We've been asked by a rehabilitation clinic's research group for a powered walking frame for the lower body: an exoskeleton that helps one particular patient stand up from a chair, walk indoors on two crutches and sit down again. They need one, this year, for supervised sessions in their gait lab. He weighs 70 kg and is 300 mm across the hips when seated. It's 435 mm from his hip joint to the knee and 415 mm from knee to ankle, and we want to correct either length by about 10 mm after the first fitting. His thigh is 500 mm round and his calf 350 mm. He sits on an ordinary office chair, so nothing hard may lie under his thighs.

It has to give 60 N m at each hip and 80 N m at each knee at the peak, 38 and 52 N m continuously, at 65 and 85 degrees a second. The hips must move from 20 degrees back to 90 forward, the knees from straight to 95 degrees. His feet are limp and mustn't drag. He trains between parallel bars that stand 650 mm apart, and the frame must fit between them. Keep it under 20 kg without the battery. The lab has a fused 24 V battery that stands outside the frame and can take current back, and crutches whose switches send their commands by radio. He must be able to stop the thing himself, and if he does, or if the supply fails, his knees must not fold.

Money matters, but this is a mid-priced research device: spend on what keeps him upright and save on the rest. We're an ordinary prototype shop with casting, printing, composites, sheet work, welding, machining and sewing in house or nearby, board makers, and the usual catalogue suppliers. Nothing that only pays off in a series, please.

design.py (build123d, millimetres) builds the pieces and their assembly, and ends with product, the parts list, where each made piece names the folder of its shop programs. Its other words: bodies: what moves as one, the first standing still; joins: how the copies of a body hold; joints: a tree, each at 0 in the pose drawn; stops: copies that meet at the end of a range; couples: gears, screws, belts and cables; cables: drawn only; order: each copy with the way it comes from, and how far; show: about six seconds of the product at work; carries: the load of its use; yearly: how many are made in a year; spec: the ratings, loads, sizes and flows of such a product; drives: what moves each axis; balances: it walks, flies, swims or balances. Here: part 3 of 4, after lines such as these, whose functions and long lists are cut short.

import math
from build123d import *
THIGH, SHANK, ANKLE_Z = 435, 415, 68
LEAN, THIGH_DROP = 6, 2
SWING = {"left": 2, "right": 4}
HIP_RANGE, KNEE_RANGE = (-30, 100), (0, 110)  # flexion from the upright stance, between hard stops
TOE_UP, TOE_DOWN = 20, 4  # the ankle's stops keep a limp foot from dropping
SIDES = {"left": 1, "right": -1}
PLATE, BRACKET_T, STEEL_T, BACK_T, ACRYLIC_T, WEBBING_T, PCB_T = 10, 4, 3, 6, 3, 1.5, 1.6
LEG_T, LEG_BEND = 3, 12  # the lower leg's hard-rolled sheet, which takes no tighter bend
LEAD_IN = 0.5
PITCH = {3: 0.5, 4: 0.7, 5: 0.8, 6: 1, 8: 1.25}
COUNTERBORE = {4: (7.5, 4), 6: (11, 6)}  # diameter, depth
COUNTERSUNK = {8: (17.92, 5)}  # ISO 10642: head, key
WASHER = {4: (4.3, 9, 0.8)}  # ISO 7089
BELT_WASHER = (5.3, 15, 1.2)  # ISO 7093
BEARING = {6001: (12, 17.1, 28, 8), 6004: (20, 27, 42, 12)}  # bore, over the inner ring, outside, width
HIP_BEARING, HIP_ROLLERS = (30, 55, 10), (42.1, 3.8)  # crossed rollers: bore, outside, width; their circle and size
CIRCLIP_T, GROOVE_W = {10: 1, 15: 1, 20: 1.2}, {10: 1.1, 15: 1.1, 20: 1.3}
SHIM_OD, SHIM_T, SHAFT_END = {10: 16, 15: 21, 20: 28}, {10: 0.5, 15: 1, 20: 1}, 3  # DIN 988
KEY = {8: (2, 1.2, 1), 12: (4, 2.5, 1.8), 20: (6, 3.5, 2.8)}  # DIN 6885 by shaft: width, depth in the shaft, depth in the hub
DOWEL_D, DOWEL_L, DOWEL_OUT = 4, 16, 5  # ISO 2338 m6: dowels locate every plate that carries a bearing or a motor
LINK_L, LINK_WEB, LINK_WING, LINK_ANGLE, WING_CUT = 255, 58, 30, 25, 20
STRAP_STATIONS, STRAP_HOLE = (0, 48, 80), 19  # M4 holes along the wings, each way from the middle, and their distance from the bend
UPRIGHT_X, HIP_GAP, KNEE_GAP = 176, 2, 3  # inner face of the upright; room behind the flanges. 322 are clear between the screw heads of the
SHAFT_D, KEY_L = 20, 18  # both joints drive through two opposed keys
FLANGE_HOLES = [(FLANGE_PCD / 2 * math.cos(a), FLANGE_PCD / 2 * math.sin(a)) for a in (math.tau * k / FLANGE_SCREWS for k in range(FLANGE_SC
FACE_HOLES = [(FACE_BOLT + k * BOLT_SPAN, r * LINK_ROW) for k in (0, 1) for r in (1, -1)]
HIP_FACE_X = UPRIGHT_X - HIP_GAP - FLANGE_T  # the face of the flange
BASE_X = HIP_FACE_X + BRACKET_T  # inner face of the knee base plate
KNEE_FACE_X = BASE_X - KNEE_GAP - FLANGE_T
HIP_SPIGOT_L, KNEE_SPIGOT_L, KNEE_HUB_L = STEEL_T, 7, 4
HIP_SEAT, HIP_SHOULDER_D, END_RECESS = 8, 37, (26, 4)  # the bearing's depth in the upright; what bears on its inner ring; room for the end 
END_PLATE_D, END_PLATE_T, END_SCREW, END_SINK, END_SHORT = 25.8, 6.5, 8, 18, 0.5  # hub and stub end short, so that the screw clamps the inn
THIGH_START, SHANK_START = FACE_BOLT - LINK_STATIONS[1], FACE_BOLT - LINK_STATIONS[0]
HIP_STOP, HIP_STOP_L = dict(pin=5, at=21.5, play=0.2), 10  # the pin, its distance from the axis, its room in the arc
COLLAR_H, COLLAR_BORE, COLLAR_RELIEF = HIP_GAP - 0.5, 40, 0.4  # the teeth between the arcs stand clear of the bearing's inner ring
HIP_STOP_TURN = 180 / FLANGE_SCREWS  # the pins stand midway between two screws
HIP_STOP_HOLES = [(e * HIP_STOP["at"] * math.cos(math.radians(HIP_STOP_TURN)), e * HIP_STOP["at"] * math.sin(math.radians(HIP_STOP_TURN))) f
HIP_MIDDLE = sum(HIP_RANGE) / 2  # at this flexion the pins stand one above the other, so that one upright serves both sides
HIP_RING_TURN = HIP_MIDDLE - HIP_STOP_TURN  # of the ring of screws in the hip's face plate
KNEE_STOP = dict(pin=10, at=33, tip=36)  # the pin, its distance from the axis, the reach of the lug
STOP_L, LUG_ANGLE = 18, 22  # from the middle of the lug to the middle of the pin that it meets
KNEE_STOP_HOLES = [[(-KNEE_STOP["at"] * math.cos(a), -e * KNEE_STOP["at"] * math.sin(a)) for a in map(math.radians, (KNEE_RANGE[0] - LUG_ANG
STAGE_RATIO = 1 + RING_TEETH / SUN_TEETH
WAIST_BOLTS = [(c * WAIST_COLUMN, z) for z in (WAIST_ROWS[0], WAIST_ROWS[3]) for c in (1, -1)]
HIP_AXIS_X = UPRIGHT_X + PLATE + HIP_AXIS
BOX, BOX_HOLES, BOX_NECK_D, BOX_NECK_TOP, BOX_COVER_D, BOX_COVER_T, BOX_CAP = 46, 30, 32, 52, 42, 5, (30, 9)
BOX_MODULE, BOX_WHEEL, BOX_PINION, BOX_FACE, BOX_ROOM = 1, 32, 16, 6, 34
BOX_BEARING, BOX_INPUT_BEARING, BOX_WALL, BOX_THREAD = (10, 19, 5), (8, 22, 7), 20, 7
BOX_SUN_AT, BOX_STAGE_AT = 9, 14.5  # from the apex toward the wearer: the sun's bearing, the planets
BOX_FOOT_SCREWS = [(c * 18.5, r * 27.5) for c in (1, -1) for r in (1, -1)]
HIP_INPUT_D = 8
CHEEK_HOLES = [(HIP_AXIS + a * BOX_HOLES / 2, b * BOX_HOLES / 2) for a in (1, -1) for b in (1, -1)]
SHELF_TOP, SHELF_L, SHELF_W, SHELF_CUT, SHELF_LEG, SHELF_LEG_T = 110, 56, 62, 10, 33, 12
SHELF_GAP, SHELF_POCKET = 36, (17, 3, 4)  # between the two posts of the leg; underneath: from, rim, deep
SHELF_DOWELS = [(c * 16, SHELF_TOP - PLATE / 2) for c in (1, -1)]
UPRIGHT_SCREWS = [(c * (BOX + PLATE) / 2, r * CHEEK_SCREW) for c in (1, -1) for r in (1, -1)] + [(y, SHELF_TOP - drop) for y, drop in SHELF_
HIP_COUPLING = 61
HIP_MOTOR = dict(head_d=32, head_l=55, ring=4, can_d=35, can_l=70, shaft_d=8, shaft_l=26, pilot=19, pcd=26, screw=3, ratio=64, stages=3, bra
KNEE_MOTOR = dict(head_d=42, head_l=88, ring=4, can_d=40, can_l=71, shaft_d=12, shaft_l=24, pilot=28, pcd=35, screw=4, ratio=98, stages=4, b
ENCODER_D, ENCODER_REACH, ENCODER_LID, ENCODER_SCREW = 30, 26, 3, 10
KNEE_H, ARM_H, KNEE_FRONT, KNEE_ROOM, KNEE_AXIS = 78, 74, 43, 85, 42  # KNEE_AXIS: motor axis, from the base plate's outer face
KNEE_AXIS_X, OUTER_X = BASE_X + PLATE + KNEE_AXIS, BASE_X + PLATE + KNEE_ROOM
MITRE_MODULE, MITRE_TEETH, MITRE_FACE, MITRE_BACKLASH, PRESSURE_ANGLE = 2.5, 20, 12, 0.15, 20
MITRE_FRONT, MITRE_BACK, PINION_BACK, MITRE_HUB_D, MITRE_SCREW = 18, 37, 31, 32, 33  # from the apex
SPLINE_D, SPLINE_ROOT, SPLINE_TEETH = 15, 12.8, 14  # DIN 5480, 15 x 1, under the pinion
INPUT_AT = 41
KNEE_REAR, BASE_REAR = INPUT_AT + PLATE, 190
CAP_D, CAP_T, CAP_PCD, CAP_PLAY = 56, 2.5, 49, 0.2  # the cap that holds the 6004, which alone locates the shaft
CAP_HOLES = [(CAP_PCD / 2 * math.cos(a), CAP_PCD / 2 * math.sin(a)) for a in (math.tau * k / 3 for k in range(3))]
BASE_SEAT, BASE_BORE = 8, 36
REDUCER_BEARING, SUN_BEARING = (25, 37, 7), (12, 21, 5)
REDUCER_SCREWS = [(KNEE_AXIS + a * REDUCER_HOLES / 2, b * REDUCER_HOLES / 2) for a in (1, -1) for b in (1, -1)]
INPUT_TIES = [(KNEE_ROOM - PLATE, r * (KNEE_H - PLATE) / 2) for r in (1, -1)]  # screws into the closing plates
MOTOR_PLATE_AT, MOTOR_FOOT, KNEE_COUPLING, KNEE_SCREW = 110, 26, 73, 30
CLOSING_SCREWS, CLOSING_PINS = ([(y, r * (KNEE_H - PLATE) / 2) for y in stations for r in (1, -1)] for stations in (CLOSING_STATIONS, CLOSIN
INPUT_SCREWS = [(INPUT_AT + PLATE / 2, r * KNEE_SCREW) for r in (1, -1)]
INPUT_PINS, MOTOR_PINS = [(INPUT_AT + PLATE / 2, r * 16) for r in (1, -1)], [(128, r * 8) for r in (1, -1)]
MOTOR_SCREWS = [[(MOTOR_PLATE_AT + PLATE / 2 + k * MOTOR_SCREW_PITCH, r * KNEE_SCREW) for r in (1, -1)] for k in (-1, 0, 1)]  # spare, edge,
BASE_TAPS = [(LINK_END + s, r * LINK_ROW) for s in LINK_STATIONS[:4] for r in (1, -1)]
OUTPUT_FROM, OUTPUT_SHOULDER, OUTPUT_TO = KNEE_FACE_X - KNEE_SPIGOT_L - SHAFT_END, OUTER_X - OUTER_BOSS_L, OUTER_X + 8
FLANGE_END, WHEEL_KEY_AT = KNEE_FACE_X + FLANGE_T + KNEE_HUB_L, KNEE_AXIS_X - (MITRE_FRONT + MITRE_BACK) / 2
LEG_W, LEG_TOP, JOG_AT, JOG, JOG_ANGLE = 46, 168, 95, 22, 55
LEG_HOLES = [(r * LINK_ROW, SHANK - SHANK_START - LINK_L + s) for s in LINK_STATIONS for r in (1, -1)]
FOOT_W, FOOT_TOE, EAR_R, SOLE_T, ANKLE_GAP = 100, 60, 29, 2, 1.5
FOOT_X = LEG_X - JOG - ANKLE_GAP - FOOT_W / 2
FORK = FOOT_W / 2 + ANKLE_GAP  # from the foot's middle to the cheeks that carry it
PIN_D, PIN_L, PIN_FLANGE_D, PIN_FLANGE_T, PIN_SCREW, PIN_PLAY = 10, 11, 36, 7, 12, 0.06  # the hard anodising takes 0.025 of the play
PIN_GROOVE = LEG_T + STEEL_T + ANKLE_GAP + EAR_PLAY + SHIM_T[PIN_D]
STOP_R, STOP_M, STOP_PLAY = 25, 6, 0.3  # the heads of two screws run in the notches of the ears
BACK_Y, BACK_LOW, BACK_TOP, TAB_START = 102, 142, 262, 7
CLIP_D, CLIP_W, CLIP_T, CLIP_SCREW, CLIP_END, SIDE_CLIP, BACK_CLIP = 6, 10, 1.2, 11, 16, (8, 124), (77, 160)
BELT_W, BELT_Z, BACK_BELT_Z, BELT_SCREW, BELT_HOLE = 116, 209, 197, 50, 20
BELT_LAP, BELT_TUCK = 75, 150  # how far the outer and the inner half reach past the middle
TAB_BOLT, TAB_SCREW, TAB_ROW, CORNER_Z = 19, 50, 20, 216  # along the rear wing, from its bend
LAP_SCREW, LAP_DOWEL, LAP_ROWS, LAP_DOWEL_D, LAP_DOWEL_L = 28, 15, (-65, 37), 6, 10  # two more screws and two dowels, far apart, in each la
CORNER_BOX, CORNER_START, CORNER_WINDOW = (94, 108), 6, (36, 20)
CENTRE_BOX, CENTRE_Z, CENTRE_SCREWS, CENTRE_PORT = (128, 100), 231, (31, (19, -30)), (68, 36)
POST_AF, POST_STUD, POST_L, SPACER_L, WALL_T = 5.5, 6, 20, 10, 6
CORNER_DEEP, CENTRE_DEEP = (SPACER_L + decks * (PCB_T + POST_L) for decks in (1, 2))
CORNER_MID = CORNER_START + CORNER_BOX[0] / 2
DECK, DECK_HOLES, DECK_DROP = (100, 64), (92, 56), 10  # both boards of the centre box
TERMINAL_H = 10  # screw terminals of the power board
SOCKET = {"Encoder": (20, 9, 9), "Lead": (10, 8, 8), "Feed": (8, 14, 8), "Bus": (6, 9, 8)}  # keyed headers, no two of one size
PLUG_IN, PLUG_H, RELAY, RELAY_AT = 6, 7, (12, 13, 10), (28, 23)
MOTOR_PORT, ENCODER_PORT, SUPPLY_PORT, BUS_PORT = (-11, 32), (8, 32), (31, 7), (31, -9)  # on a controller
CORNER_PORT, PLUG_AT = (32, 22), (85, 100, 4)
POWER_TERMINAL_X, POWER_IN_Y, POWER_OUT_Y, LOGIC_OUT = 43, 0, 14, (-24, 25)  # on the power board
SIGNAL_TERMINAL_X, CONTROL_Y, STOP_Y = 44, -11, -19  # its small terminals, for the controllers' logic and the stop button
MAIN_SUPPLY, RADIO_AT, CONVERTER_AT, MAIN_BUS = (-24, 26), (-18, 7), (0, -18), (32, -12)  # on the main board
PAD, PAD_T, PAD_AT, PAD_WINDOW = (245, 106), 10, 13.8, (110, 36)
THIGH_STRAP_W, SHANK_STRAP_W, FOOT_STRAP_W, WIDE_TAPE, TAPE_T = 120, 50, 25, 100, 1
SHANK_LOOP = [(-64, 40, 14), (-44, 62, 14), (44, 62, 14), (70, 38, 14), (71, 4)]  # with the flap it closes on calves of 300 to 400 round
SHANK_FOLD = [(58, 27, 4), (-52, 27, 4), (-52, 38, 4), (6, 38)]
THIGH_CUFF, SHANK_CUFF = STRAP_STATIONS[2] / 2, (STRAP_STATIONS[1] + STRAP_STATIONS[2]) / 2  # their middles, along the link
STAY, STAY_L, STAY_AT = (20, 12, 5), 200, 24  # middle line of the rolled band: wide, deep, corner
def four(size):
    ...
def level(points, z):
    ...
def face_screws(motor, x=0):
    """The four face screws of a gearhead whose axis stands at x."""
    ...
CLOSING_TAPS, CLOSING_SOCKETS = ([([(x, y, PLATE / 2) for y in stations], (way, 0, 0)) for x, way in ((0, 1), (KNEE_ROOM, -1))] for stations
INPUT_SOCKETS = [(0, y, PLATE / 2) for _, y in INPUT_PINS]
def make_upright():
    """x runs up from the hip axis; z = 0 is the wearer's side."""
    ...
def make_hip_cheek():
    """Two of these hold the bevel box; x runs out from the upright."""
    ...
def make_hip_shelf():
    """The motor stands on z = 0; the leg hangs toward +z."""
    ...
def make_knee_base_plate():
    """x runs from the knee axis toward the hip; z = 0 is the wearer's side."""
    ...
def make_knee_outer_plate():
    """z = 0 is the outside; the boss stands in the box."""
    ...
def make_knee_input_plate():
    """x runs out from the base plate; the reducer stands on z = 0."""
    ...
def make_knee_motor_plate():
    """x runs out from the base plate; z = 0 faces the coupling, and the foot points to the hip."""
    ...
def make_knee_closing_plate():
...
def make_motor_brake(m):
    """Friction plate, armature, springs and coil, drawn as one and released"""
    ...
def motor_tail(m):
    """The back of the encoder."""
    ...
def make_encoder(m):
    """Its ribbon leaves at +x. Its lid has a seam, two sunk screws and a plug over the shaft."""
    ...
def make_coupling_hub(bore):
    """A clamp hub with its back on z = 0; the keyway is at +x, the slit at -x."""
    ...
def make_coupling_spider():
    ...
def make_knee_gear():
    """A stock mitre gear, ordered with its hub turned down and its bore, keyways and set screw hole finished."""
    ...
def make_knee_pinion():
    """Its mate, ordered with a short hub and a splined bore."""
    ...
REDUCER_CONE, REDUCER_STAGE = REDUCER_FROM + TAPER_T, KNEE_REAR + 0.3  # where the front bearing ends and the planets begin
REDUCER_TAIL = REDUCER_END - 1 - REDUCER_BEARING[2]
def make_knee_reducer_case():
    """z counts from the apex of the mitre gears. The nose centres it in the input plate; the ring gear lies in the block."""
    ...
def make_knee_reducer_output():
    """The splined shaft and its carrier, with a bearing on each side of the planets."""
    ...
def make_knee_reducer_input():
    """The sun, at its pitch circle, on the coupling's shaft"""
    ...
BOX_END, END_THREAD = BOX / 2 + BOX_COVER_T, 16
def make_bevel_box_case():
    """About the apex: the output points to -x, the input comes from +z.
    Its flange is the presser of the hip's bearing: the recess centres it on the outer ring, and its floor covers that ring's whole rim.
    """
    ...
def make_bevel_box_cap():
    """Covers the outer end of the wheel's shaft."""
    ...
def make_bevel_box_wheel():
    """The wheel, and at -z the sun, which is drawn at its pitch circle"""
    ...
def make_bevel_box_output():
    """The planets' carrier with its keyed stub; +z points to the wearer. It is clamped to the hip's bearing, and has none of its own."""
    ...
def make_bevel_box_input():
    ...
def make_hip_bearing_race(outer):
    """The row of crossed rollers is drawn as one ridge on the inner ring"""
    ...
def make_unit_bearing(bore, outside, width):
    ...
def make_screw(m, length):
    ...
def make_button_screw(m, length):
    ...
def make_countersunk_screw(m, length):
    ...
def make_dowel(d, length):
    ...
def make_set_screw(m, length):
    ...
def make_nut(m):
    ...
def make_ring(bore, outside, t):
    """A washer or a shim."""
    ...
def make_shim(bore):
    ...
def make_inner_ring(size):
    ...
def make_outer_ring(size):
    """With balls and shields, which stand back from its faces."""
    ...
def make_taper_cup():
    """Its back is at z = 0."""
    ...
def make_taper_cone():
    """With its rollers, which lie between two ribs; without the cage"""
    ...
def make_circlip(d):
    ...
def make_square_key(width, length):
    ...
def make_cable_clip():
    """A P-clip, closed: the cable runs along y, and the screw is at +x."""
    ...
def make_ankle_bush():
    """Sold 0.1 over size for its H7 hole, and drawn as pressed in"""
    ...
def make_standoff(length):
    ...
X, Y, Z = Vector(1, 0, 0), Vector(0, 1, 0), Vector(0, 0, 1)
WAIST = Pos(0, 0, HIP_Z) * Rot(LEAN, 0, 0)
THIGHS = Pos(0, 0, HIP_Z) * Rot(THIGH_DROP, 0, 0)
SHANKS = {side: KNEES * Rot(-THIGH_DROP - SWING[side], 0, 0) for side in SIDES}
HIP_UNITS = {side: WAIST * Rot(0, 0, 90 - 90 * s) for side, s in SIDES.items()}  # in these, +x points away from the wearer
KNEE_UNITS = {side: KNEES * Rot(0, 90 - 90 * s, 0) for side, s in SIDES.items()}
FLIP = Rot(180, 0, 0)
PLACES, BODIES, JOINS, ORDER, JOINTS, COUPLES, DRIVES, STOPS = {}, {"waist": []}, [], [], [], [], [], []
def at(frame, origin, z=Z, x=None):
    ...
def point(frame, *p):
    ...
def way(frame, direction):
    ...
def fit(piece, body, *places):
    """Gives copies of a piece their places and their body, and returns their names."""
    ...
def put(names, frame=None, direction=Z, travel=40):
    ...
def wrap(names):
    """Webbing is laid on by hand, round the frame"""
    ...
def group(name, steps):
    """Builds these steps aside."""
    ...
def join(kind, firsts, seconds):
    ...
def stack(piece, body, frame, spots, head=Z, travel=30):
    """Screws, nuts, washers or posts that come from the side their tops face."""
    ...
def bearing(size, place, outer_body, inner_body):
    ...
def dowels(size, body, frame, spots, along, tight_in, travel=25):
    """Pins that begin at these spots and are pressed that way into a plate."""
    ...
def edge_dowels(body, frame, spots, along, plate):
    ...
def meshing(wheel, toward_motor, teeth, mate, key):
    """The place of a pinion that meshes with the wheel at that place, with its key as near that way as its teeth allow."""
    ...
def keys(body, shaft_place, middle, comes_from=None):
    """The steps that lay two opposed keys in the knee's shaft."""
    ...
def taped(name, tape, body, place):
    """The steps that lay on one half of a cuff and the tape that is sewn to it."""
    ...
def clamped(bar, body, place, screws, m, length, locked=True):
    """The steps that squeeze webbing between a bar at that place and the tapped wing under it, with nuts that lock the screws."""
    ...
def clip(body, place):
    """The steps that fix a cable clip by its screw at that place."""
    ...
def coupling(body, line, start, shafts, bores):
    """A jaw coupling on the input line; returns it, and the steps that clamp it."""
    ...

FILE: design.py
def gearmotor(joint, side, carrier, face, line, m, rated, peak, speed):
    """A gearmotor with its hinges, its reduction and its rating at the joint; returns its parts, output first."""
    name, reach = f"{side} {joint.lower()}", (face.position - line.position).length
    output = fit(f"{joint} planet set", f"{name} input", line * Pos(0, 0, reach) * FLIP)
    rotor, can = fit(f"{joint} motor rotor", f"{name} rotor", face), fit(f"{joint} motor can", carrier, face)
    for part, z in (("input", reach), ("rotor", reach + m["head_l"])):
        shaft_hinge(f"{name} {part}", carrier, line, z)
    COUPLES.append({"follows": f"{name} rotor", "drive": f"{name} input", "ratio": m["ratio"], "between": rotor + output, "unit": True})
    DRIVES.append({"joint": name, "by": can + rotor, "rated": rated, "peak": peak, "speed": speed, "brake": m["brake_l"] > 0})
    return output + rotor + can + [n for part in ["gearhead nose", "gearhead", "motor ring", "motor end", "encoder"] + ["brake"] * (m["brake_l"] > 0) for n in fit(f"{joint} {part}", carrier, face)]


def hinge(name, on, moves, frame, x, span, **more):
    JOINTS.append({"name": name, "type": "hinge", "on": on, "moves": moves, "at": point(frame, x, 0, 0), "axis": [1, 0, 0], "range": span, **more})


def shaft_hinge(name, on, place, z):
    JOINTS.append({"name": name, "type": "hinge", "on": on, "moves": name, "at": point(place, 0, 0, z), "axis": way(place, Z)})


def link_on(body, limb, face_x, start, plate, ring_screw, turn=0):
    """Face plate and link bracket on a flange; the limb's frame has the link along -z. Returns the steps, the link and its place."""
    face, link_place = at(limb, (face_x, 0, 0), X, -Z), at(limb, (face_x + BRACKET_T, 0, -start - LINK_L / 2), -X, -Z)
    link = fit("Link bracket", body, link_place)
    return [
        put(fit(plate, body, face * (FLIP if turn < 0 else Pos(0, 0, -STEEL_T))), limb, -X, 20),
        stack(ring_screw, body, face * Rot(0, 0, turn), level(FLANGE_HOLES, -STEEL_T), -Z),
        put(link, face, X, 80),
        stack("Screw M6x14", body, face, level(FACE_HOLES, BRACKET_T)),
        stack("Nut M6", body, face, level(FACE_HOLES, -STEEL_T), -Z, 15)], link, link_place


def plugs(kind, board, place, spots):
    """Plugged in, and held by their contacts"""
    names = fit(f"{kind} plug", "waist", *(place * Pos(*p, PCB_T + SOCKET[kind][2]) for p in spots))
    join("press", names, board)
    return put(names, place)


def clear_box(kind, frame, size, deep, far_end, posts):
    """Wall, ends, top and bottom, cemented aside, and the spacers of its board."""
    wall = fit(f"{kind} box wall", "waist", frame)
    ends = [fit(f"{kind} box {part}", "waist", at(frame, (e * size[0] / 2, 0, WALL_T + deep / 2), -e * X, Y))[0] for e, part in ((1, far_end), (-1, "end"))]
    tops = fit(f"{kind} box top", "waist", *(at(frame, (0, e * size[1] / 2, WALL_T + deep / 2), -e * Y, X) for e in (1, -1)))
    join("glue", ends + tops, wall)
    join("glue", tops, ends)
    return group(wall[0].lower(), [put(wall), put(ends, frame), put(tops, frame, Z, 60), stack(f"Standoff {SPACER_L}", "waist", frame, level(posts, WALL_T), Z, 60)])


def lid(kind, frame, deep, posts):
    return [put(fit(f"{kind} box lid", "waist", frame * Pos(0, 0, WALL_T + deep)), frame), stack("Screw M3x8", "waist", frame, level(posts, WALL_T + deep + ACRYLIC_T))]


# Screws in metal go in with medium thread locker; those at the acrylic go in dry, hand-tight.
# Waist frame. 60 N m at a hip puts 0.6 kN on each dowel of its lap, and less than that on the outer screws
back = fit("Back plate", "waist", WAIST)
frame_steps = [put(back)]
for side, s in SIDES.items():
    tab = WAIST * waist_wing(s, 1, BACK_T, CORNER_Z).location
    frame_steps += [put(fit(f"Waist side {side}", "waist", at(WAIST, (s * UPRIGHT_X, 0, SIDE_MID), -s * X, Z)), tab, -Z),
                    dowels((LAP_DOWEL_D, LAP_DOWEL_L), "waist", tab, level(on_lap(s, LAP_DOWELS), 0), -Z, back), stack("Screw M5x18", "waist", tab, level(TAB_BOLTS, 0)),
                    stack("Screw M5x10", "waist", tab, level(on_lap(s, LAP_SCREWS), 0))]

HIP_FACES, KNEE_FACES, CLIPS, leg_steps, soft_steps = {}, {}, {}, [], []

for k, (side, s) in enumerate(SIDES.items()):
    thigh, shank, foot = f"{side} thigh", f"{side} shank", f"{side} foot"
    hip, knee = HIP_UNITS[side], KNEE_UNITS[side]
    thigh_limb, shank_limb = THIGHS * Rot(-90, 0, 0) * Rot(0, 0, 90 - 90 * s), SHANKS[side] * Rot(0, 0, 90 - 90 * s)
    hip_span = [90 + LEAN - THIGH_DROP - a for a in HIP_RANGE[::-1]]
    knee_span = [a - 90 + THIGH_DROP + SWING[side] for a in KNEE_RANGE]
    hinge(f"{side} hip", "waist", thigh, hip, HIP_AXIS_X, hip_span)
    hinge(f"{side} knee", thigh, shank, knee, KNEE_AXIS_X, knee_span)

    # Hip unit: gearhead 64:1, coupling, bevel pair 2:1, planets 5:1. The leg hangs on the crossed roller bearing, not on the box
    driven, sun, box = f"{side} hip input", f"{side} hip sun", hip * Pos(HIP_AXIS_X, 0, 0)
    hub = at(thigh_limb, (HIP_FACE_X, 0, 0), X, -Z) * Rot(0, 0, s * HIP_MIDDLE - HIP_STOP_TURN)
    wheel = at(thigh_limb, (HIP_AXIS_X, 0, 0), X, -Z)
    line = meshing(wheel, way(hip, Z), BOX_PINION, BOX_WHEEL, -X)
    box_in, box_wheel = fit("Bevel box input", driven, line), fit("Bevel box wheel", sun, wheel)
    box_out = fit("Bevel box output", thigh, hub * Pos(0, 0, HIP_AXIS_X - HIP_FACE_X) * FLIP)
    shaft_hinge(sun, "waist", wheel, 0)
    COUPLES += [{"follows": sun, "drive": f"{side} hip", "ratio": s * STAGE_RATIO, "between": box_wheel + box_out, "unit": True},
                {"follows": driven, "drive": sun, "ratio": -BOX_WHEEL / BOX_PINION, "between": box_in + box_wheel, "unit": True}]
    bevel_box = (fit("Bevel box case", "waist", box) + box_in + box_wheel + box_out + fit("Bevel box cap", "waist", at(box, BOX_END * X, X))
                 + fit("Bevel box wheel bearing", "waist", at(box, BOX_WALL * X, X), at(box, -BOX_SUN_AT * X, -X))
                 + fit("Bevel box input bearing", "waist", *(box * Pos(0, 0, z) for z in (BOX_WALL, BOX_NECK_TOP - LEAD_IN - BOX_INPUT_BEARING[2]))))
    cheeks = [at(hip, (UPRIGHT_X + PLATE, e * (BOX / 2 + PLATE), 0), -e * Y, X) for e in (1, -1)]
    shelf = at(hip, (UPRIGHT_X + PLATE, 0, SHELF_TOP), -Z, X)
    face = HIP_FACES[side] = at(WAIST, (s * HIP_AXIS_X, 0, SHELF_TOP), -Z, Y)
    # 0.105 N m x 640 x 0.57 = 38 N m at the motor's rated 3.6 A, and 60 N m at the controller's limit of 5.7 A. At that peak the 32 mm head
    # and the coupling carry 6.5 N m, the bevel wheel 12.5 N m, and the two keys of the flange bear 90 MPa
    motor = gearmotor("Hip", side, "waist", face, line, HIP_MOTOR, 38, 60, 65)
    hip_motor = group(f"{side} hip motor", [put(fit("Hip shelf", "waist", shelf)), put(motor, hip, Z), stack("Screw M3x12", "waist", face, level(face_screws(HIP_MOTOR), PLATE - SHELF_POCKET[2]))])
    jaw, clamps = coupling(driven, line, HIP_COUPLING, (box_in, motor[:1]), (HIP_INPUT_D, HIP_MOTOR["shaft_d"]))
    heads, pressers = ([(UPRIGHT_X + COUNTERBORE[4][1], y, z) for y, z in screws] for screws in (UPRIGHT_SCREWS, BOX_FOOT_SCREWS))
    upright, ring = fit("Upright", "waist", at(hip, (UPRIGHT_X, 0, 0), X, Z)), at(hip, (UPRIGHT_X + PLATE - HIP_SEAT, 0, 0), X)
    # The box's four screws, drawn crosswise to 2 N m, clamp the split ring with 10 kN; 6.1 kN keep it shut under 64 N m. The cheeks are fitted after that
    hip_unit = group(f"{side} hip unit", [
        put(upright), put(fit("Hip bearing outer ring", "waist", ring) + fit("Hip bearing inner ring", thigh, ring), hip, X),
        put(bevel_box, hip, X, 70), stack("Screw M4x14", "waist", hip, pressers, -X), *(put(fit("Hip cheek", "waist", cheek), cheek, -Z) for cheek in cheeks),
        stack("Screw M4x16", "waist", hip, heads[:4], -X), *(stack("Screw M4x12", "waist", cheek, level(CHEEK_HOLES, COUNTERBORE[4][1]), -Z) for cheek in cheeks),
        put(jaw, hip, Z, 140), clamps[0], put(hip_motor, hip, Z, 120),
        dowels((DOWEL_D, DOWEL_L), "waist", hip, [(UPRIGHT_X, y, z) for y, z in SHELF_DOWELS], X, upright), stack("Screw M4x16", "waist", hip, heads[4:], -X), clamps[1]])
    flange_copy, recess = fit("Hip flange", thigh, hub), END_RECESS[1] - HIP_SPIGOT_L
    pins = dowels((HIP_STOP["pin"], HIP_STOP_L), thigh, hub, level(HIP_STOP_HOLES, HIP_HUB_END - HIP_BEARING[2] - COLLAR_RELIEF), -Z, flange_copy)
    STOPS += [{"joint": f"{side} hip", "at": a, "between": [pin] + upright} for a, pin in zip(hip_span, pins["put"])]
    leg_steps += [put(hip_unit, hip, X, 60), stack("Screw M6x14", "waist", hip, [(UPRIGHT_X - BRACKET_T, y, z) for y, z in WAIST_BOLTS], -X),
                  put(group(f"{side} hip flange", [put(flange_copy), pins]), hub, -Z), stack("Hip end plate", thigh, hub, [(0, 0, recess)], -Z, 15),
                  stack(f"Countersunk screw M{END_SCREW}x20", thigh, hub, [(0, 0, recess - END_PLATE_T + (END_SINK - COUNTERSUNK[END_SCREW][0]) / 2)], -Z)]
    steps, _, _ = link_on(thigh, thigh_limb, HIP_FACE_X, THIGH_START, "Hip face plate", "Button screw M5x8", s * HIP_RING_TURN)
    leg_steps += steps

    # Knee unit: gearhead 98:1, coupling, planets 5:1, mitre gears. The shims behind the gears are picked for 0.05 to 0.2 of backlash
    driven, carrier, cross = f"{side} knee input", f"{side} knee pinion", at(shank_limb, (0, 0, 0), X, -Z)
    wheel = at(shank_limb, (KNEE_AXIS_X, 0, 0), -X, -Z)
    line = meshing(wheel, way(knee, Y), MITRE_TEETH, MITRE_TEETH, X)
    output_shaft, wheel_copy, pinion = fit("Knee output shaft", shank, cross), fit("Knee gear", shank, wheel), fit("Knee pinion", carrier, line)
    far = bearing(6001, at(knee, (OUTPUT_SHOULDER, 0, 0), X), thigh, shank)
    output = group(f"{side} knee output shaft", [
        put(output_shaft), *keys(shank, cross, WHEEL_KEY_AT), put(wheel_copy, wheel, Z, 70), put(fit(f"Circlip {SHAFT_D}", shank, wheel * Pos(0, 0, MITRE_FRONT - CIRCLIP_T[SHAFT_D])), wheel, -Z, 90),
        stack("Set screw M5x6", shank, wheel, [(0, SHAFT_D / 2 + 6, MITRE_SCREW)], Y, 15), put(fit(f"Shim {SHAFT_D}", shank, wheel * Pos(0, 0, MITRE_BACK)), wheel, Z, 60),
        put(far, cross, Z, 20)])  # pressed by its inner ring; the outer ring slides into its plate later
    reducer_in, reducer_out, nose = fit("Knee reducer input", driven, line), fit("Knee reducer output", carrier, line), at(line, (0, 0, REDUCER_CONE), -Z)
    reducer = (fit("Knee reducer case", thigh, at(knee, (KNEE_AXIS_X, 0, 0), Y, X)) + reducer_in + reducer_out + fit("Knee reducer cup", thigh, nose) + fit("Knee reducer cone", carrier, nose)
               + fit("Knee reducer bearing", thigh, line * Pos(0, 0, REDUCER_TAIL)) + fit("Knee reducer sun bearing", carrier, line * Pos(0, 0, REDUCER_TAIL + 1)))
    shaft_hinge(carrier, thigh, line, INPUT_AT)
    COUPLES += [{"follows": carrier, "drive": f"{side} knee", "ratio": s, "between": pinion + wheel_copy},
                {"follows": driven, "drive": carrier, "ratio": STAGE_RATIO, "between": reducer_in + reducer_out, "unit": True}]
    inner = at(knee, (BASE_X + PLATE, KNEE_REAR, 0), -Y, X)
    plate = fit("Knee input plate", thigh, inner)
    input_side = group(f"{side} knee input plate", [
        put(plate), edge_dowels(thigh, inner, INPUT_SOCKETS, X, plate), put(reducer, inner, -Z, 50), stack("Screw M4x20", thigh, inner, level(REDUCER_SCREWS, PLATE)),
        put(fit(f"Shim {SPLINE_D}", carrier, line * Pos(0, 0, PINION_BACK)), inner), put(pinion, inner),
        put(fit(f"Circlip {SPLINE_D}", carrier, line * Pos(0, 0, MITRE_FRONT - CIRCLIP_T[SPLINE_D])), inner, Z, 10)])
    closing = []
    for name, z in (("upper", KNEE_H / 2 - PLATE), ("lower", -KNEE_H / 2)):
        place = at(knee, (KNEE_AXIS_X - KNEE_AXIS + KNEE_ROOM * (s < 0), 0, s * z), s * Z, s * X)
        plate = fit("Knee closing plate", thigh, place)
        closing.append(group(f"{side} knee {name} plate", [put(plate), *(edge_dowels(thigh, place, spots, along, plate) for spots, along in CLOSING_SOCKETS)]))
    face = KNEE_FACES[side] = at(knee, (KNEE_AXIS_X, MOTOR_PLATE_AT + PLATE, 0), -Y, -X)
    # 0.177 N m x 490 x 0.6 = 52 N m at the motor's rated 5.9 A, and 80 N m at the controller's limit of 9.1 A. At that peak the 42 mm head
    # and the coupling carry 17.4 N m, the pinion's spline bears 93 MPa, and the two keys in each hub 120 MPa. Without current the brake holds 0.2 N m x 490 = 98 N m
    motor = gearmotor("Knee", side, thigh, face, line, KNEE_MOTOR, 52, 80, 85)
    knee_motor = group(f"{side} knee motor", [
        put(fit("Knee motor plate", thigh, at(knee, (BASE_X + PLATE, MOTOR_PLATE_AT, 0), Y, X))), put(motor, knee, Y, 50), stack("Screw M4x12", thigh, face, level(face_screws(KNEE_MOTOR), PLATE - COUNTERBORE[4][1]))])
    jaw, clamps = coupling(driven, line, KNEE_COUPLING, (reducer_in, motor[:1]), (SUN_BEARING[0], KNEE_MOTOR["shaft_d"]))
    base, outer = at(knee, (BASE_X, 0, 0), X, Y), at(knee, (OUTER_X + PLATE, 0, 0), -X, Y)
    plate, sunk = fit("Knee base plate", thigh, base), COUNTERBORE[6][1]
    near = bearing(6004, base * Pos(0, 0, PLATE - BASE_SEAT), thigh, shank)
    cap = base * Pos(0, 0, PLATE - BASE_SEAT + BEARING[6004][3])
    join("press", near[:1], plate)
    join("press", [near[1], far[1]], output_shaft)
    pins = dowels((KNEE_STOP["pin"], STOP_L), thigh, base, level(KNEE_STOP_HOLES[k], PLATE - STOP_L), Z, plate)
    knee_unit = group(f"{side} knee unit", [
        put(plate), pins, put(near, base), put(fit("Knee bearing cap", thigh, cap), base), stack("Screw M3x12", thigh, cap, level(CAP_HOLES, CAP_T)),
        put(output, base, Z, 50), put(input_side, base, Z, 110), stack("Screw M6x16", thigh, base, level(INPUT_SCREWS, sunk), -Z),
        *(put(one, base, Z, 110) for one in closing), stack("Screw M6x16", thigh, base, level(CLOSING_SCREWS, sunk), -Z), stack("Screw M6x16", thigh, inner, level(INPUT_TIES, sunk), -Z),
        put(fit("Knee outer plate", thigh, outer), base), stack("Screw M6x16", thigh, outer, level(CLOSING_SCREWS, sunk), -Z),
        put(jaw, knee, Y, 130), clamps[0], put(knee_motor, knee, Y, 110), dowels((DOWEL_D, DOWEL_L), thigh, base, level(MOTOR_PINS, 0), Z, plate),
        stack("Screw M6x16", thigh, base, level(MOTOR_SCREWS[1], sunk), -Z), stack("Screw M6x14", thigh, base, level(MOTOR_SCREWS[2], sunk), -Z), clamps[1]])
    flange_copy = fit("Knee flange", shank, cross * Pos(0, 0, KNEE_FACE_X))
    STOPS += [{"joint": f"{side} knee", "at": a, "between": flange_copy + [one]} for a, one in zip(knee_span, pins["put"])]
    leg_steps += [put(knee_unit, base, Z, 30), stack("Link screw M6x14", thigh, base, level(BASE_TAPS[:2] + BASE_TAPS[-2:], -BRACKET_T), -Z),
                  put(fit(f"Shim {SHAFT_D}", shank, cross * Pos(0, 0, FLANGE_END)), base, -Z), *keys(shank, cross, FLANGE_END - KEY_L / 2, -Z), put(flange_copy, base, -Z),
                  put(fit(f"Circlip {SHAFT_D}", shank, cross * Pos(0, 0, KNEE_FACE_X - KNEE_SPIGOT_L - CIRCLIP_T[SHAFT_D])), base, -Z, 10)]
    steps, link, shank_link = link_on(shank, shank_limb, KNEE_FACE_X, SHANK_START, "Face plate", "Screw M5x10")
    leg_steps += steps

    # Lower leg and foot
    ankle = SHANKS[side] * Pos(s * FOOT_X, 0, -SHANK)
    flat = Pos(ankle.position)
    stirrup, sole = fit("Stirrup", foot, flat), fit("Sole", foot, flat * Pos(0, FOOT_MID, -ANKLE_Z))
    bushes = fit("Ankle bush", foot, *(at(flat, e * FOOT_W / 2 * X, e * X) for e in (1, -1)))
    join("press", bushes, stirrup)
    join("glue", sole, stirrup)
    shod = group(f"{side} stirrup", [put(stirrup), put(bushes[:1], flat, X, 10), put(bushes[1:], flat, -X, 10), put(sole, flat, -Z, 10)])
    steps = [put(fit(f"Lower leg {side}", shank, ankle)), put(shod, ankle, -Y, 80)]
    span, bolts = [a - SWING[side] for a in (-TOE_UP, TOE_DOWN)], LEG_HOLES[:2] + LEG_HOLES[-2:]
    for e in (1, -1):  # the reamed hole carries the pin; its screws pull 90 N at most, and are tightened to 2 N m. 700 N on the toe edge shears each stop screw with 0.84 kN
        pin = at(ankle, e * (FORK + LEG_T) * X, -e * X, Y)
        stop = stack(f"Screw M{STOP_M}x10", shank, ankle, [(e * FORK, 0, STOP_R)], -e * X, 15)
        steps += [put(fit("Hinge pin", shank, pin), pin, -Z, 15), stack("Screw M5x10", shank, pin, [(n * PIN_SCREW, 0, -PIN_FLANGE_T) for n in (1, -1)], -Z, 15),
                  stack(f"Shim {PIN_D}", shank, pin, [(0, 0, PIN_GROOVE - SHIM_T[PIN_D])], Z, 10), stack(f"Circlip {PIN_D}", shank, pin, [(0, 0, PIN_GROOVE)], Z, 10),
                  stop, stack(f"Stop nut M{STOP_M}", shank, ankle, [(e * (FORK + LEG_T), 0, STOP_R)], e * X, 15)]
        STOPS += [{"joint": f"{side} ankle", "at": a, "between": stirrup + stop["put"]} for a in span]
    # the stirrup swings freely between its stops and follows the wearer's foot, once the knee has lifted it off the floor
    hinge(f"{side} ankle", shank, foot, ankle, 0, span, holds_by="load", after={f"{side} knee": -45})
    leg_steps += [put(group(f"{side} lower leg", steps), ankle, -Z, 90), stack("Screw M6x14", shank, ankle, [(s * (FORK + JOG + LEG_T), y, z) for y, z in bolts], s * X),
                  stack("Nut M6", shank, ankle, [(s * (FORK + JOG - BRACKET_T), y, z) for y, z in bolts], -s * X, 15)]

    # Pad and cuffs. 80 N m at the knee pulls 310 N on the thigh's cuff, which its tapes hold on 50 mm of overlap
    pad, halves = fit("Shank pad", shank, shank_link * Pos(0, 0, PAD_AT)), {}
    cuff = at(THIGHS, (s * BASE_X, -THIGH_START - LINK_L / 2 - THIGH_CUFF, 0), -s * X, -s * Y)
    for part, tape, hand in (("flap", "loop", 1), ("strap", "hook", -1)):
        wing_place = LINK_WINGS[hand < 0].location * Pos(0, STRAP_HOLE, WEBBING_T)
        soft_steps += taped(f"Thigh {part}", f"Thigh {tape} tape", thigh, cuff)[1] + clamped("Thigh bar", thigh, cuff * wing_place * Rot(0, 0, 90 + 90 * hand * s), THIGH_SCREWS, 4, 12)
        for x in (SHANK_CUFF, -SHANK_CUFF):
            halves[part, x], steps = taped(f"Shank {part}", f"Shank {tape} tape", shank, shank_link * Pos(x, 0, 0))
            soft_steps += steps + clamped("Shank bar", shank, shank_link * Pos(x, 0, 0) * wing_place, SHANK_SCREWS, 4, 10, locked=False)
    join("glue", pad, link)
    soft_steps.append(put(pad, shank_link, X, 260))
    for part, z in (("flap", SHANK_FOLD[0][1]), ("strap", SHANK_LOOP[1][1])):
        stay_place = shank_link * Pos(0, STAY_AT, z + STAY[1] / 2 + 2 * WEBBING_T) * FLIP
        stay, sleeves = fit("Strap stay", shank, stay_place), fit("Stay sleeve", shank, *(stay_place * Pos(x, 0, 0) for x in (SHANK_CUFF, -SHANK_CUFF)))
        JOINS += [[sleeve, other[0], "sew"] for sleeve, x in zip(sleeves, (SHANK_CUFF, -SHANK_CUFF)) for other in (halves[part, x], stay)]
        soft_steps += [wrap(sleeves), put(stay, shank_link, X, 240)]
    for body, place in ((thigh, at(cuff * LINK_WINGS[1].location, (-s * (THIGH_CUFF + STRAP_STATIONS[2]), STRAP_HOLE, 0), Z, Y)),
                        ("waist", at(WAIST * waist_wing(s, 1, 0, SIDE_CLIP[1]).location, (SIDE_CLIP[0], 0, 0), Z, -X))):
        CLIPS[side, body], steps = clip(body, place)
        soft_steps += steps
    for part, tape, e in (("flap", "loop", -s), ("strap", "hook", s)):  # each goes through the slot in its wall and is sewn back on itself
        soft_steps += taped(f"Foot {part}", f"Foot {tape} tape", foot, at(flat, (0, *FOOT_EDGE), (0, -math.sin(FOOT_SLOPE), math.cos(FOOT_SLOPE)), e * X))[1]

# Clear boxes, boards and belts
box_steps, CONTROLLERS = [], {}
for side, s in SIDES.items():
    tab = WAIST * waist_wing(s, 1, BACK_T, CORNER_Z).location
    box = tab * Pos(CORNER_MID, 0, 0)
    board = CONTROLLERS[side] = box * Pos(0, 0, WALL_T + SPACER_L)
    controller = fit("Motor controller", "waist", board)
    box_steps += [put(clear_box("Corner", box, CORNER_BOX, CORNER_DEEP, "port", CONTROLLER_POSTS), box, Z, 10), stack("Washer M4", "waist", tab, level(TAB_SCREWS, WALL_T)),
                  stack("Screw M4x12", "waist", tab, level(TAB_SCREWS, WALL_T + WASHER[4][2])), put(controller, box), stack(f"Standoff {POST_L}", "waist", board, level(CONTROLLER_POSTS, PCB_T)),
                  *(plugs(kind, controller, board, spots) for kind, spots in CONTROLLER_SOCKETS.items()), *lid("Corner", box, CORNER_DEEP, CONTROLLER_POSTS)]
CENTRE = at(WAIST, (0, BACK_Y + BACK_T, CENTRE_Z), Y, -X)
MAIN_DECK = CENTRE * Pos(0, -DECK_DROP, WALL_T + SPACER_L)
POWER_DECK = MAIN_DECK * Pos(0, 0, PCB_T + POST_L)
main = fit("Main board", "waist", MAIN_DECK)
modules = fit("Radio modem", "waist", MAIN_DECK * Pos(*RADIO_AT, PCB_T)) + fit("Bus converter", "waist", MAIN_DECK * Pos(*CONVERTER_AT, PCB_T))
join("solder", modules, main)
box_steps += [put(clear_box("Centre", CENTRE, CENTRE_BOX, CENTRE_DEEP, "end", DECK_POSTS), CENTRE), stack("Washer M4", "waist", CENTRE, level(CENTRE_BOLTS, WALL_T), Z, 60),
              stack("Screw M4x20", "waist", CENTRE, level(CENTRE_BOLTS, WALL_T + WASHER[4][2]), Z, 70), stack("Nut M4", "waist", CENTRE, level(CENTRE_BOLTS, -BACK_T), -Z),
              put(group("main board", [put(main), put(modules, CENTRE)]), CENTRE, Z, 60), *(plugs(kind, main, MAIN_DECK, spots) for kind, spots in MAIN_SOCKETS.items()),
              stack(f"Standoff {POST_L}", "waist", MAIN_DECK, level(four(DECK_HOLES), PCB_T), Z, 50), put(fit("Power board", "waist", POWER_DECK), CENTRE),
              stack(f"Standoff {POST_L}", "waist", POWER_DECK, level(four(DECK_HOLES), PCB_T)), *lid("Centre", CENTRE, CENTRE_DEEP, DECK_POSTS)]
frame_steps.append(wrap(fit("Back belt", "waist", WAIST)))
for s, name, kind, y in ((1, "Inner belt", "loop", BELT_Y), (-1, "Outer belt", "hook", OUTER_BELT_Y)):
    rear, front = WAIST * waist_wing(s, 1, -BRACKET_T - WEBBING_T, CORNER_Z).location, WAIST * waist_wing(s, -1, WEBBING_T, BELT_Z).location
    frame_steps += [stack("Large washer M5", "waist", rear, level(TAB_BOLTS, 0), -Z, 12), stack("Nut M5", "waist", rear, level(TAB_BOLTS, -BELT_WASHER[2]), -Z, 12)]
    belt, tape = fit(name, "waist", WAIST), fit(f"Belt {kind} tape", "waist", at(WAIST, ((BELT_LAP - BELT_TUCK) / 2, y - s * WEBBING_T / 2, BELT_Z), -s * Y, X))
    join("sew", tape, belt)
    soft_steps += [wrap(belt), wrap(tape), *clamped("Belt bar", "waist", at(front, (BELT_HOLE, 0, 0), Z, Y), (-BELT_SCREW, BELT_SCREW), 5, 14)]
SUPPLY_CLIP, steps = clip("waist", at(WAIST, (BACK_CLIP[0], BACK_Y + BACK_T, BACK_CLIP[1]), Y, -X))
ORDER += frame_steps + steps + leg_steps + box_steps + soft_steps

# ======================================================================== cables
# Drives, 24 V, 19 A rated and 30 A at the peak of all four motors: an outside battery with its own fuse, which takes back the braking current
#   -> white plug -> 2.5 mm2 pair -> power board J1 -> F1 25 A -> relays K1 and K2, 16 A each
#   K1 -> J2 -> left controller (address 1), K2 -> J3 -> right controller (address 2): 1.5 mm2 pairs with keyed plugs, 14.8 A at the peak of both channels
#   upper channel -> hip motor (90 W, 5.7 A peak), lower channel -> knee motor (150 W, 9.1 A peak): red and black leads of 1 mm2 with keyed plugs. There are no fans
# Logic, 24 V, 0.9 A: J1 -> F2 2 A, ahead of F1 and the relays, so that it outlasts a stop -> U1, and J6 and J7 -> the red signal core of each controller's feed plug
# Stop loop, 24 V, 0.5 A: logic -> J5 -> the signal poles of the white plug -> the latching stop button, which is clamped to a crutch grip, outside the frame -> J5
#   -> the coils of K1 and K2, and J6 and J7 -> the black signal core -> each controller's enable input, shorting relays and brake output.
#   When it opens, the bridges switch off and feed nothing back, K1 and K2 drop, the motors are shorted, and the springs close both knee brakes.
#   The same follows if the battery is lost: a controller trips under 18 V and over 30 V. The hips are only damped; the wearer leans on the crutches
# Brakes, 24 V, 0.2 A each: the lower channel's brake output -> four cores of the knee's ribbon
# 5 V, 0.5 A: power board U1 -> J4 -> main board, with its radio modem (crutch switches) and its RS232 to RS485 converter
#   converter -> both controllers: one RS485 pair each, plugged at both ends
# 5 V from each controller -> its two encoders: six cores of the ten-way ribbons (supply, clock and data). They are absolute over 4096 turns without a battery,
#   and a joint's range takes 231 at most: the zeros are set once, and after any stop the wearer can be stood up or seated from where the joints are
# The knee leads hang in a loop under the hip, between a clip on the thigh and one on the waist; in the clips the ribbon is rolled round the pair.
# A ribbon is drawn as its ten cores
CABLES = []
RIBBON = [(1.27 * (k - 4.5), 1.2, "#b4b8c8 plastic" if k else "#a03050 plastic", (2.4 * math.sin(0.53 * (k - 4.5)), 2.4 * math.cos(0.53 * (k - 4.5)))) for k in range(10)]


def pair(d):
    """The red core, which is plus, lies on the side that a station's way across points to."""
    return [(e * min(d, 2.5), d, finish, (e * d / 2, 0)) for e, finish in ((1, "#d02820 plastic"), (-1, "black plastic"))]


def clipped(body, loop, heading):
    """The two stations at which a bundle enters and leaves a clip."""
    along = Y if Vector(way(loop, Y)).dot(heading) > 0 else -Y
    return [(body, loop, tuple(along * (e * CLIP_W / 2) + Z * (CLIP_D / 2 + CLIP_T)), X, along, True) for e in (-1, 1)]


def lay(cores, *stations):
    """Cores (offset, diameter, finish, place in a clip) side by side; stations: body, frame, place, the way across the cores, a fixed heading, in a clip."""
    points, across = [Vector(point(frame, *p)) for _, frame, p, *_ in stations], []
    for _, frame, _, wide, *_ in stations:
        wide = Vector(way(frame, wide)).normalized()
        across.append(-wide if across and wide.dot(across[-1]) < 0 else wide)
    chords = [(b - a).normalized() for a, b in zip(points, points[1:])]
    headings = [Vector(way(frame, fixed[0])) if fixed else (a + b).normalized() for (_, frame, _, _, *fixed), a, b in zip(stations, chords[:1] + chords, chords + chords[-1:])]
    for offset, d, finish, (u, v) in cores:
        through = [[station[0], [round(c, 2) for c in p + (wide * u + Vector(way(station[1], Z)) * v if station[5:] else wide * offset)], [round(c, 3) for c in heading]]
                   for station, p, wide, heading in zip(stations, points, across, headings)]
        CABLES.append({"d": d, "finish": finish, "through": through})


def plug_side(kind, frame, spot, toward):
    """The station at which a cable leaves its plug."""
    x, y, z = SOCKET[kind]
    return "waist", frame, (spot[0] + toward.X * (x - 1) / 2, spot[1] + toward.Y * (y - 1) / 2, PCB_T + z + PLUG_H / 2), X if toward.Y else Y, toward


def plugged(kind, board, spot, toward):
    """The stations at which a cable comes into a corner box and ends in its plug."""
    body, _, end, across, _ = plug_side(kind, board, spot, toward)
    outside = (end[0], toward.Y * (CORNER_BOX[1] / 2 + 4), end[2]) if toward.Y else (CORNER_BOX[0] / 2 + 4, *end[1:])
    return [(body, board, p, across, -toward) for p in (outside, end)]


WIRE_Z, SIGNAL_Z = PCB_T + TERMINAL_H / 2, PCB_T + TERMINAL_H / 3

for k, (side, s) in enumerate(SIDES.items()):
    thigh, board, hip_face, knee_face = f"{side} thigh", CONTROLLERS[side], HIP_FACES[side], KNEE_FACES[side]
    waist = lambda x, y, z, wide=X: ("waist", WAIST, (s * x, y, z), Vector(s * wide.X, wide.Y, wide.Z))
    leg = lambda x, y, z, wide=X: (thigh, THIGHS, (s * x, y, z), Vector(s * wide.X, wide.Y, wide.Z))
    into = lambda kind, port, e: plugged(kind, board, (port[0], e * port[1]), e * Y)
    hip_rear, knee_rear = motor_stations(HIP_MOTOR)[2], motor_stations(KNEE_MOTOR)[2]
    lay(RIBBON, ("waist", hip_face, (ENCODER_REACH - 4, 0, motor_tail(HIP_MOTOR)), Y, -Z), waist(214, 36, 276), waist(207, 64, 287, X - Y), *into("Encoder", ENCODER_PORT, s))
    lay(pair(1.8), (*waist(HIP_AXIS_X + HIP_MOTOR["can_d"] / 2, 0, SHELF_TOP - hip_rear - 4, Y), s * X), waist(260, 8, 215, Y), waist(262, 28, 150, X + Y), waist(248, 58, 160), waist(238, 66, 250),
        waist(222, 66, 286, Y), *into("Lead", MOTOR_PORT, s))
    off_tab = lambda along: ("waist", WAIST * waist_wing(s, 1, 3 * BACK_T, BACK_LOW).location, (along, 0, 0), X)
    on_thigh, on_waist = clipped(thigh, CLIPS[side, thigh], Y), clipped("waist", CLIPS[side, "waist"], Z)
    lay(RIBBON, (thigh, knee_face, (ENCODER_REACH - 4, 0, motor_tail(KNEE_MOTOR)), Y, -Z), leg(193, -112, -20, X + Z), *on_thigh, leg(178, -50, -56), waist(202, 42, -92), waist(186, 62, -10),
        waist(174, 60, 95), *on_waist, off_tab(40), *into("Encoder", ENCODER_PORT, -s))
    lay(pair(1.8), (*leg(KNEE_AXIS_X + KNEE_MOTOR["can_d"] / 2, MOTOR_PLATE_AT + PLATE - knee_rear - THIGH - 4, 0, Y), s * X), leg(257, -150, -16, Y), leg(229, -134, -40, Y), leg(189, -108, -44, X + Y),
        *on_thigh, leg(191, -52, -56), waist(216, 40, -96), waist(199, 64, -10), waist(187, 62, 95), *on_waist, off_tab(22), *into("Lead", MOTOR_PORT, -s))
    port = lambda deck, x, y, z: [("waist", deck, (-s * at_x, y, z), s * Y, -s * X) for at_x in (x, CENTRE_BOX[0] / 2 + 4)]
    feed = lambda up: plugged("Feed", board, (SUPPLY_PORT[0], SUPPLY_PORT[1] + UPWARD[s] * up), X)
    lay(pair(2.4), *port(POWER_DECK, POWER_TERMINAL_X + 4, POWER_OUT_Y, WIRE_Z), waist(100, 154, CORNER_Z + 10, Z), waist(130, 156, CORNER_Z + 10, Z), *feed(2))
    lay(pair(1.2), *port(POWER_DECK, POWER_TERMINAL_X + 4, CONTROL_Y, SIGNAL_Z), waist(100, 152, CORNER_Z, Z), waist(130, 156, CORNER_Z + 1, Z), *feed(-4))
    lay([(0, 3, "grey plastic", (0, 0))], plug_side("Bus", MAIN_DECK, MAIN_SOCKETS["Bus"][k], -s * X), port(MAIN_DECK, 0, -2, 13)[1], waist(128, 150, CORNER_Z - 10, Z), *plugged("Bus", board, BUS_PORT, X))
lay(pair(1.4), plug_side("Lead", MAIN_DECK, MAIN_SUPPLY, Y), ("waist", POWER_DECK, (LOGIC_OUT[0], 42, -1), X, Z), ("waist", POWER_DECK, (LOGIC_OUT[0], LOGIC_OUT[1] + 4, WIRE_Z), X, -Y))
PLUG = WAIST * Pos(*PLUG_AT) * FLIP
ORDER.append(put(fit("Supply plug", "waist", PLUG), WAIST, -Z))
lay(pair(3), *[("waist", POWER_DECK, (-x, POWER_IN_Y, WIRE_Z), Y, -X) for x in (POWER_TERMINAL_X + 4, CENTRE_BOX[0] / 2 + 4)], ("waist", WAIST, (86, 134, 196), X + Z),
    *clipped("waist", SUPPLY_CLIP, -Z), ("waist", WAIST, (112, 120, 30), X),
    ("waist", WAIST, (102, 106, -16), Y), ("waist", PLUG, (0, 0, 0), X, -Z))
lay([(offset, d, finish, (0, math.copysign(CLIP_D - d, offset) / 2.2)) for offset, d, finish, _ in pair(1.2)],  # the stop loop lies beside the supply's pair
    *[("waist", POWER_DECK, (-x, STOP_Y, SIGNAL_Z), Y, -X) for x in (POWER_TERMINAL_X + 4, CENTRE_BOX[0] / 2 + 4)], ("waist", WAIST, (80, 130, 186), X + Z),
    *clipped("waist", SUPPLY_CLIP, -Z), ("waist", WAIST, (112, 123, 30), X), ("waist", WAIST, (102, 106, -19), Y), ("waist", PLUG, (0, 2.8, 0), X, -Z))


def copies(piece, shape):
    return [place * shape for place in PLACES[piece]]


if __name__ == "__main__":
    assembly = Compound(children=[
        *copies("Back plate", make_back_plate()),  # Back plate
        *copies("Waist side left", make_waist_side_left()),  # Waist side left
        *copies("Waist side right", make_waist_side_right()),  # Waist side right
        *copies("Bevel box input", make_bevel_box_input()),  # Bevel box input
        *copies("Bevel box output", make_bevel_box_output()),  # Bevel box output
        *copies("Bevel box case", make_bevel_box_case()),  # Bevel box case
        *copies("Bevel box wheel", make_bevel_box_wheel()),  # Bevel box wheel
        *copies("Bevel box cap", make_bevel_box_cap()),  # Bevel box cap
        *copies("Bevel box wheel bearing", make_unit_bearing(*BOX_BEARING)),  # Bevel box wheel bearing
        *copies("Bevel box input bearing", make_unit_bearing(*BOX_INPUT_BEARING)),  # Bevel box input bearing
        *copies("Hip cheek", make_hip_cheek()),  # Hip cheek
        *copies("Hip planet set", make_planet_set(HIP_MOTOR)),  # Hip planet set
        *copies("Hip motor rotor", make_motor_rotor(HIP_MOTOR)),  # Hip motor rotor
        *copies("Hip motor can", make_motor_can(HIP_MOTOR)),  # Hip motor can
        *copies("Hip gearhead nose", make_gearhead_nose(HIP_MOTOR)),  # Hip gearhead nose
        *copies("Hip gearhead", make_gearhead(HIP_MOTOR)),  # Hip gearhead
        *copies("Hip motor ring", make_motor_ring(HIP_MOTOR)),  # Hip motor ring
        *copies("Hip motor end", make_motor_end(HIP_MOTOR)),  # Hip motor end
        *copies("Hip encoder", make_encoder(HIP_MOTOR)),  # Hip encoder
        *copies("Hip shelf", make_hip_shelf()),  # Hip shelf
        *copies("Coupling hub 8", make_coupling_hub(8)),  # Coupling hub 8
        *copies("Coupling spider", make_coupling_spider()),  # Coupling spider
        *copies("Upright", make_upright()),  # Upright
        *copies("Hip bearing outer ring", make_hip_bearing_race(outer=True)),  # Hip bearing outer ring
        *copies("Hip bearing inner ring", make_hip_bearing_race(outer=False)),  # Hip bearing inner ring
        *copies("Link bracket", make_link_bracket()),  # Link bracket
        *copies("Hip flange", make_hip_flange()),  # Hip flange
        *copies("Hip end plate", make_hip_end_plate()),  # Hip end plate
        *copies("Hip face plate", make_hip_face_plate()),  # Hip face plate
        *copies("Face plate", make_face_plate()),  # Face plate
        *copies("Knee output shaft", make_knee_output_shaft()),  # Knee output shaft
        *copies("Knee gear", make_knee_gear()),  # Knee gear
        *copies("Knee pinion", make_knee_pinion()),  # Knee pinion
        *copies("Knee reducer case", make_knee_reducer_case()),  # Knee reducer case
        *copies("Knee reducer input", make_knee_reducer_input()),  # Knee reducer input
        *copies("Knee reducer output", make_knee_reducer_output()),  # Knee reducer output
        *copies("Knee reducer cup", make_taper_cup()),  # Knee reducer cup
        *copies("Knee reducer cone", make_taper_cone()),  # Knee reducer cone
        *copies("Knee reducer bearing", make_unit_bearing(*REDUCER_BEARING)),  # Knee reducer bearing
        *copies("Knee reducer sun bearing", make_unit_bearing(*SUN_BEARING)),  # Knee reducer sun bearing
        *copies("Knee input plate", make_knee_input_plate()),  # Knee input plate
        *copies("Knee outer plate", make_knee_outer_plate()),  # Knee outer plate
        *copies("Bearing 6001 outer ring", make_outer_ring(6001)),  # Bearing 6001 outer ring
        *copies("Bearing 6001 inner ring", make_inner_ring(6001)),  # Bearing 6001 inner ring
        *copies("Knee planet set", make_planet_set(KNEE_MOTOR)),  # Knee planet set
        *copies("Knee motor rotor", make_motor_rotor(KNEE_MOTOR)),  # Knee motor rotor
        *copies("Knee motor can", make_motor_can(KNEE_MOTOR)),  # Knee motor can
        *copies("Knee gearhead nose", make_gearhead_nose(KNEE_MOTOR)),  # Knee gearhead nose
        *copies("Knee gearhead", make_gearhead(KNEE_MOTOR)),  # Knee gearhead
        *copies("Knee motor ring", make_motor_ring(KNEE_MOTOR)),  # Knee motor ring
        *copies("Knee motor end", make_motor_end(KNEE_MOTOR)),  # Knee motor end
        *copies("Knee brake", make_motor_brake(KNEE_MOTOR)),  # Knee brake
        *copies("Knee encoder", make_encoder(KNEE_MOTOR)),  # Knee encoder
        *copies("Knee motor plate", make_knee_motor_plate()),  # Knee motor plate
        *copies("Coupling hub 12", make_coupling_hub(12)),  # Coupling hub 12
        *copies("Knee base plate", make_knee_base_plate()),  # Knee base plate
        *copies("Bearing 6004 outer ring", make_outer_ring(6004)),  # Bearing 6004 outer ring
        *copies("Bearing 6004 inner ring", make_inner_ring(6004)),  # Bearing 6004 inner ring
        *copies("Knee bearing cap", make_knee_bearing_cap()),  # Knee bearing cap
        *copies("Knee closing plate", make_knee_closing_plate()),  # Knee closing plate
        *copies("Knee flange", make_knee_flange()),  # Knee flange
        *copies("Stirrup", make_stirrup()),  # Stirrup
        *copies("Sole", make_sole()),  # Sole
        *copies("Ankle bush", make_ankle_bush()),  # Ankle bush
        *copies("Lower leg left", make_lower_leg_left()),  # Lower leg left
        *copies("Hinge pin", make_hinge_pin()),  # Hinge pin
        *copies("Shank pad", make_shank_pad()),  # Shank pad
        *copies("Shank strap", make_shank_strap()),  # Shank strap
        *copies("Shank flap", make_shank_flap()),  # Shank flap
        *copies("Shank hook tape", make_tape(Plane.YZ, CUFF["Shank strap"][1], 3, SHANK_STRAP_W, start=0.1)),  # Shank hook tape
        *copies("Shank loop tape", make_tape(Plane.YZ, CUFF["Shank flap"][1], 3, SHANK_STRAP_W)),  # Shank loop tape
        *copies("Shank bar", make_shank_bar()),  # Shank bar
        *copies("Strap stay", make_strap_stay()),  # Strap stay
        *copies("Stay sleeve", make_stay_sleeve()),  # Stay sleeve
        *copies("Thigh strap", make_thigh_strap()),  # Thigh strap
        *copies("Thigh flap", make_thigh_flap()),  # Thigh flap
        *copies("Thigh hook tape", make_tape(Plane.YZ, CUFF["Thigh strap"][1], 6, WIDE_TAPE)),  # Thigh hook tape
        *copies("Thigh loop tape", make_tape(Plane.YZ, CUFF["Thigh flap"][1], 4, WIDE_TAPE)),  # Thigh loop tape
        *copies("Thigh bar", make_thigh_bar()),  # Thigh bar
        *copies("Cable clip", make_cable_clip()),  # Cable clip
        *copies("Foot strap", make_foot_strap()),  # Foot strap
        *copies("Foot flap", make_foot_flap()),  # Foot flap
        *copies("Foot hook tape", make_tape(Plane.XZ, FOOT_STRAP, 3, FOOT_STRAP_W, hand=1, start=0.2)),  # Foot hook tape
        *copies("Foot loop tape", make_tape(Plane.XZ, FOOT_FLAP, 1, FOOT_STRAP_W, start=0.1)),  # Foot loop tape
        *copies("Lower leg right", make_lower_leg_right()),  # Lower leg right
        *copies("Motor controller", make_motor_controller()),  # Motor controller
        *copies("Encoder plug", make_plug("Encoder")),  # Encoder plug
        *copies("Lead plug", make_plug("Lead")),  # Lead plug
        *copies("Feed plug", make_plug("Feed")),  # Feed plug
        *copies("Bus plug", make_plug("Bus")),  # Bus plug
        *copies("Corner box wall", make_corner_box_wall()),  # Corner box wall
        *copies("Corner box port", make_corner_box_port()),  # Corner box port
        *copies("Corner box end", make_corner_box_end()),  # Corner box end
        *copies("Corner box top", make_corner_box_top()),  # Corner box top
        *copies("Corner box lid", make_corner_box_lid()),  # Corner box lid
        *copies("Main board", make_main_board()),  # Main board
        *copies("Radio modem", make_radio_modem()),  # Radio modem
        *copies("Bus converter", make_bus_converter()),  # Bus converter
        *copies("Centre box wall", make_centre_box_wall()),  # Centre box wall
        *copies("Centre box end", make_centre_box_end()),  # Centre box end
        *copies("Centre box top", make_centre_box_top()),  # Centre box top
        *copies("Power board", make_power_board()),  # Power board
        *copies("Centre box lid", make_centre_box_lid()),  # Centre box lid
        *copies("Back belt", make_back_belt()),  # Back belt
        *copies("Inner belt", make_inner_belt()),  # Inner belt
        *copies("Outer belt", make_outer_belt()),  # Outer belt
        *copies("Belt loop tape", make_belt_tape()),  # Belt loop tape
        *copies("Belt hook tape", make_belt_tape()),  # Belt hook tape
        *copies("Belt bar", make_belt_bar()),  # Belt bar
        *copies("Supply plug", make_supply_plug()),  # Supply plug
        *copies("Button screw M5x8", make_button_screw(5, 8)),  # Button screw M5x8
        *copies("Countersunk screw M8x20", make_countersunk_screw(8, 20)),  # Countersunk screw M8x20
        *copies("Circlip 10", make_circlip(10)),  # Circlip 10
        *copies("Circlip 15", make_circlip(15)),  # Circlip 15
        *copies("Circlip 20", make_circlip(20)),  # Circlip 20
        *copies("Dowel 4x16", make_dowel(4, 16)),  # Dowel 4x16
        *copies("Dowel 5x10", make_dowel(5, 10)),  # Dowel 5x10
        *copies("Dowel 6x10", make_dowel(6, 10)),  # Dowel 6x10
        *copies("Dowel 10x18", make_dowel(10, 18)),  # Dowel 10x18
        *copies("Key", make_square_key(KEY[SHAFT_D][0], KEY_L)),  # Key
        *copies("Large washer M5", make_ring(*BELT_WASHER)),  # Large washer M5
        *copies("Link screw M6x14", make_screw(6, 14)),  # Link screw M6x14
        *copies("Nut M4", make_nut(4)),  # Nut M4
        *copies("Nut M5", make_nut(5)),  # Nut M5
        *copies("Nut M6", make_nut(6)),  # Nut M6
        *copies("Screw M3x8", make_screw(3, 8)),  # Screw M3x8
        *copies("Screw M3x12", make_screw(3, 12)),  # Screw M3x12
        *copies("Screw M4x10", make_screw(4, 10)),  # Screw M4x10
        *copies("Screw M4x12", make_screw(4, 12)),  # Screw M4x12
        *copies("Screw M4x14", make_screw(4, 14)),  # Screw M4x14
        *copies("Screw M4x16", make_screw(4, 16)),  # Screw M4x16
        *copies("Screw M4x20", make_screw(4, 20)),  # Screw M4x20
        *copies("Screw M4x8", make_screw(4, 8)),  # Screw M4x8
        *copies("Screw M5x10", make_screw(5, 10)),  # Screw M5x10
        *copies("Screw M5x14", make_screw(5, 14)),  # Screw M5x14
        *copies("Screw M5x18", make_screw(5, 18)),  # Screw M5x18
        *copies("Screw M6x10", make_screw(6, 10)),  # Screw M6x10
        *copies("Screw M6x14", make_screw(6, 14)),  # Screw M6x14
        *copies("Screw M6x16", make_screw(6, 16)),  # Screw M6x16
        *copies("Set screw M5x6", make_set_screw(5, 6)),  # Set screw M5x6
        *copies("Shim 10", make_shim(10)),  # Shim 10
        *copies("Shim 15", make_shim(15)),  # Shim 15
        *copies("Shim 20", make_shim(20)),  # Shim 20
        *copies("Standoff 10", make_standoff(10)),  # Standoff 10
        *copies("Standoff 20", make_standoff(20)),  # Standoff 20
        *copies("Stop nut M6", make_nut(6)),  # Stop nut M6
        *copies("Washer M4", make_ring(*WASHER[4])),  # Washer M4
    ])


def made(name, material, finish):
    return {name: {"folder": name.lower().replace(" ", "_"), "material": material, "finish": finish}}


def bought(name, sold_as, material, finish, grams, threads=()):
    return {name: {"bought": sold_as, "material": material, "finish": finish, "grams": grams, **({"threads": list(threads)} if threads else {})}}


def tapped(m, spots, depth, along=(0, 0, -1), male=False):
    return [{"male": male, "d": m, "pitch": PITCH[m], "from": list(Vector(p)), "to": list(Vector(p) + Vector(along) * depth)} for p in spots]
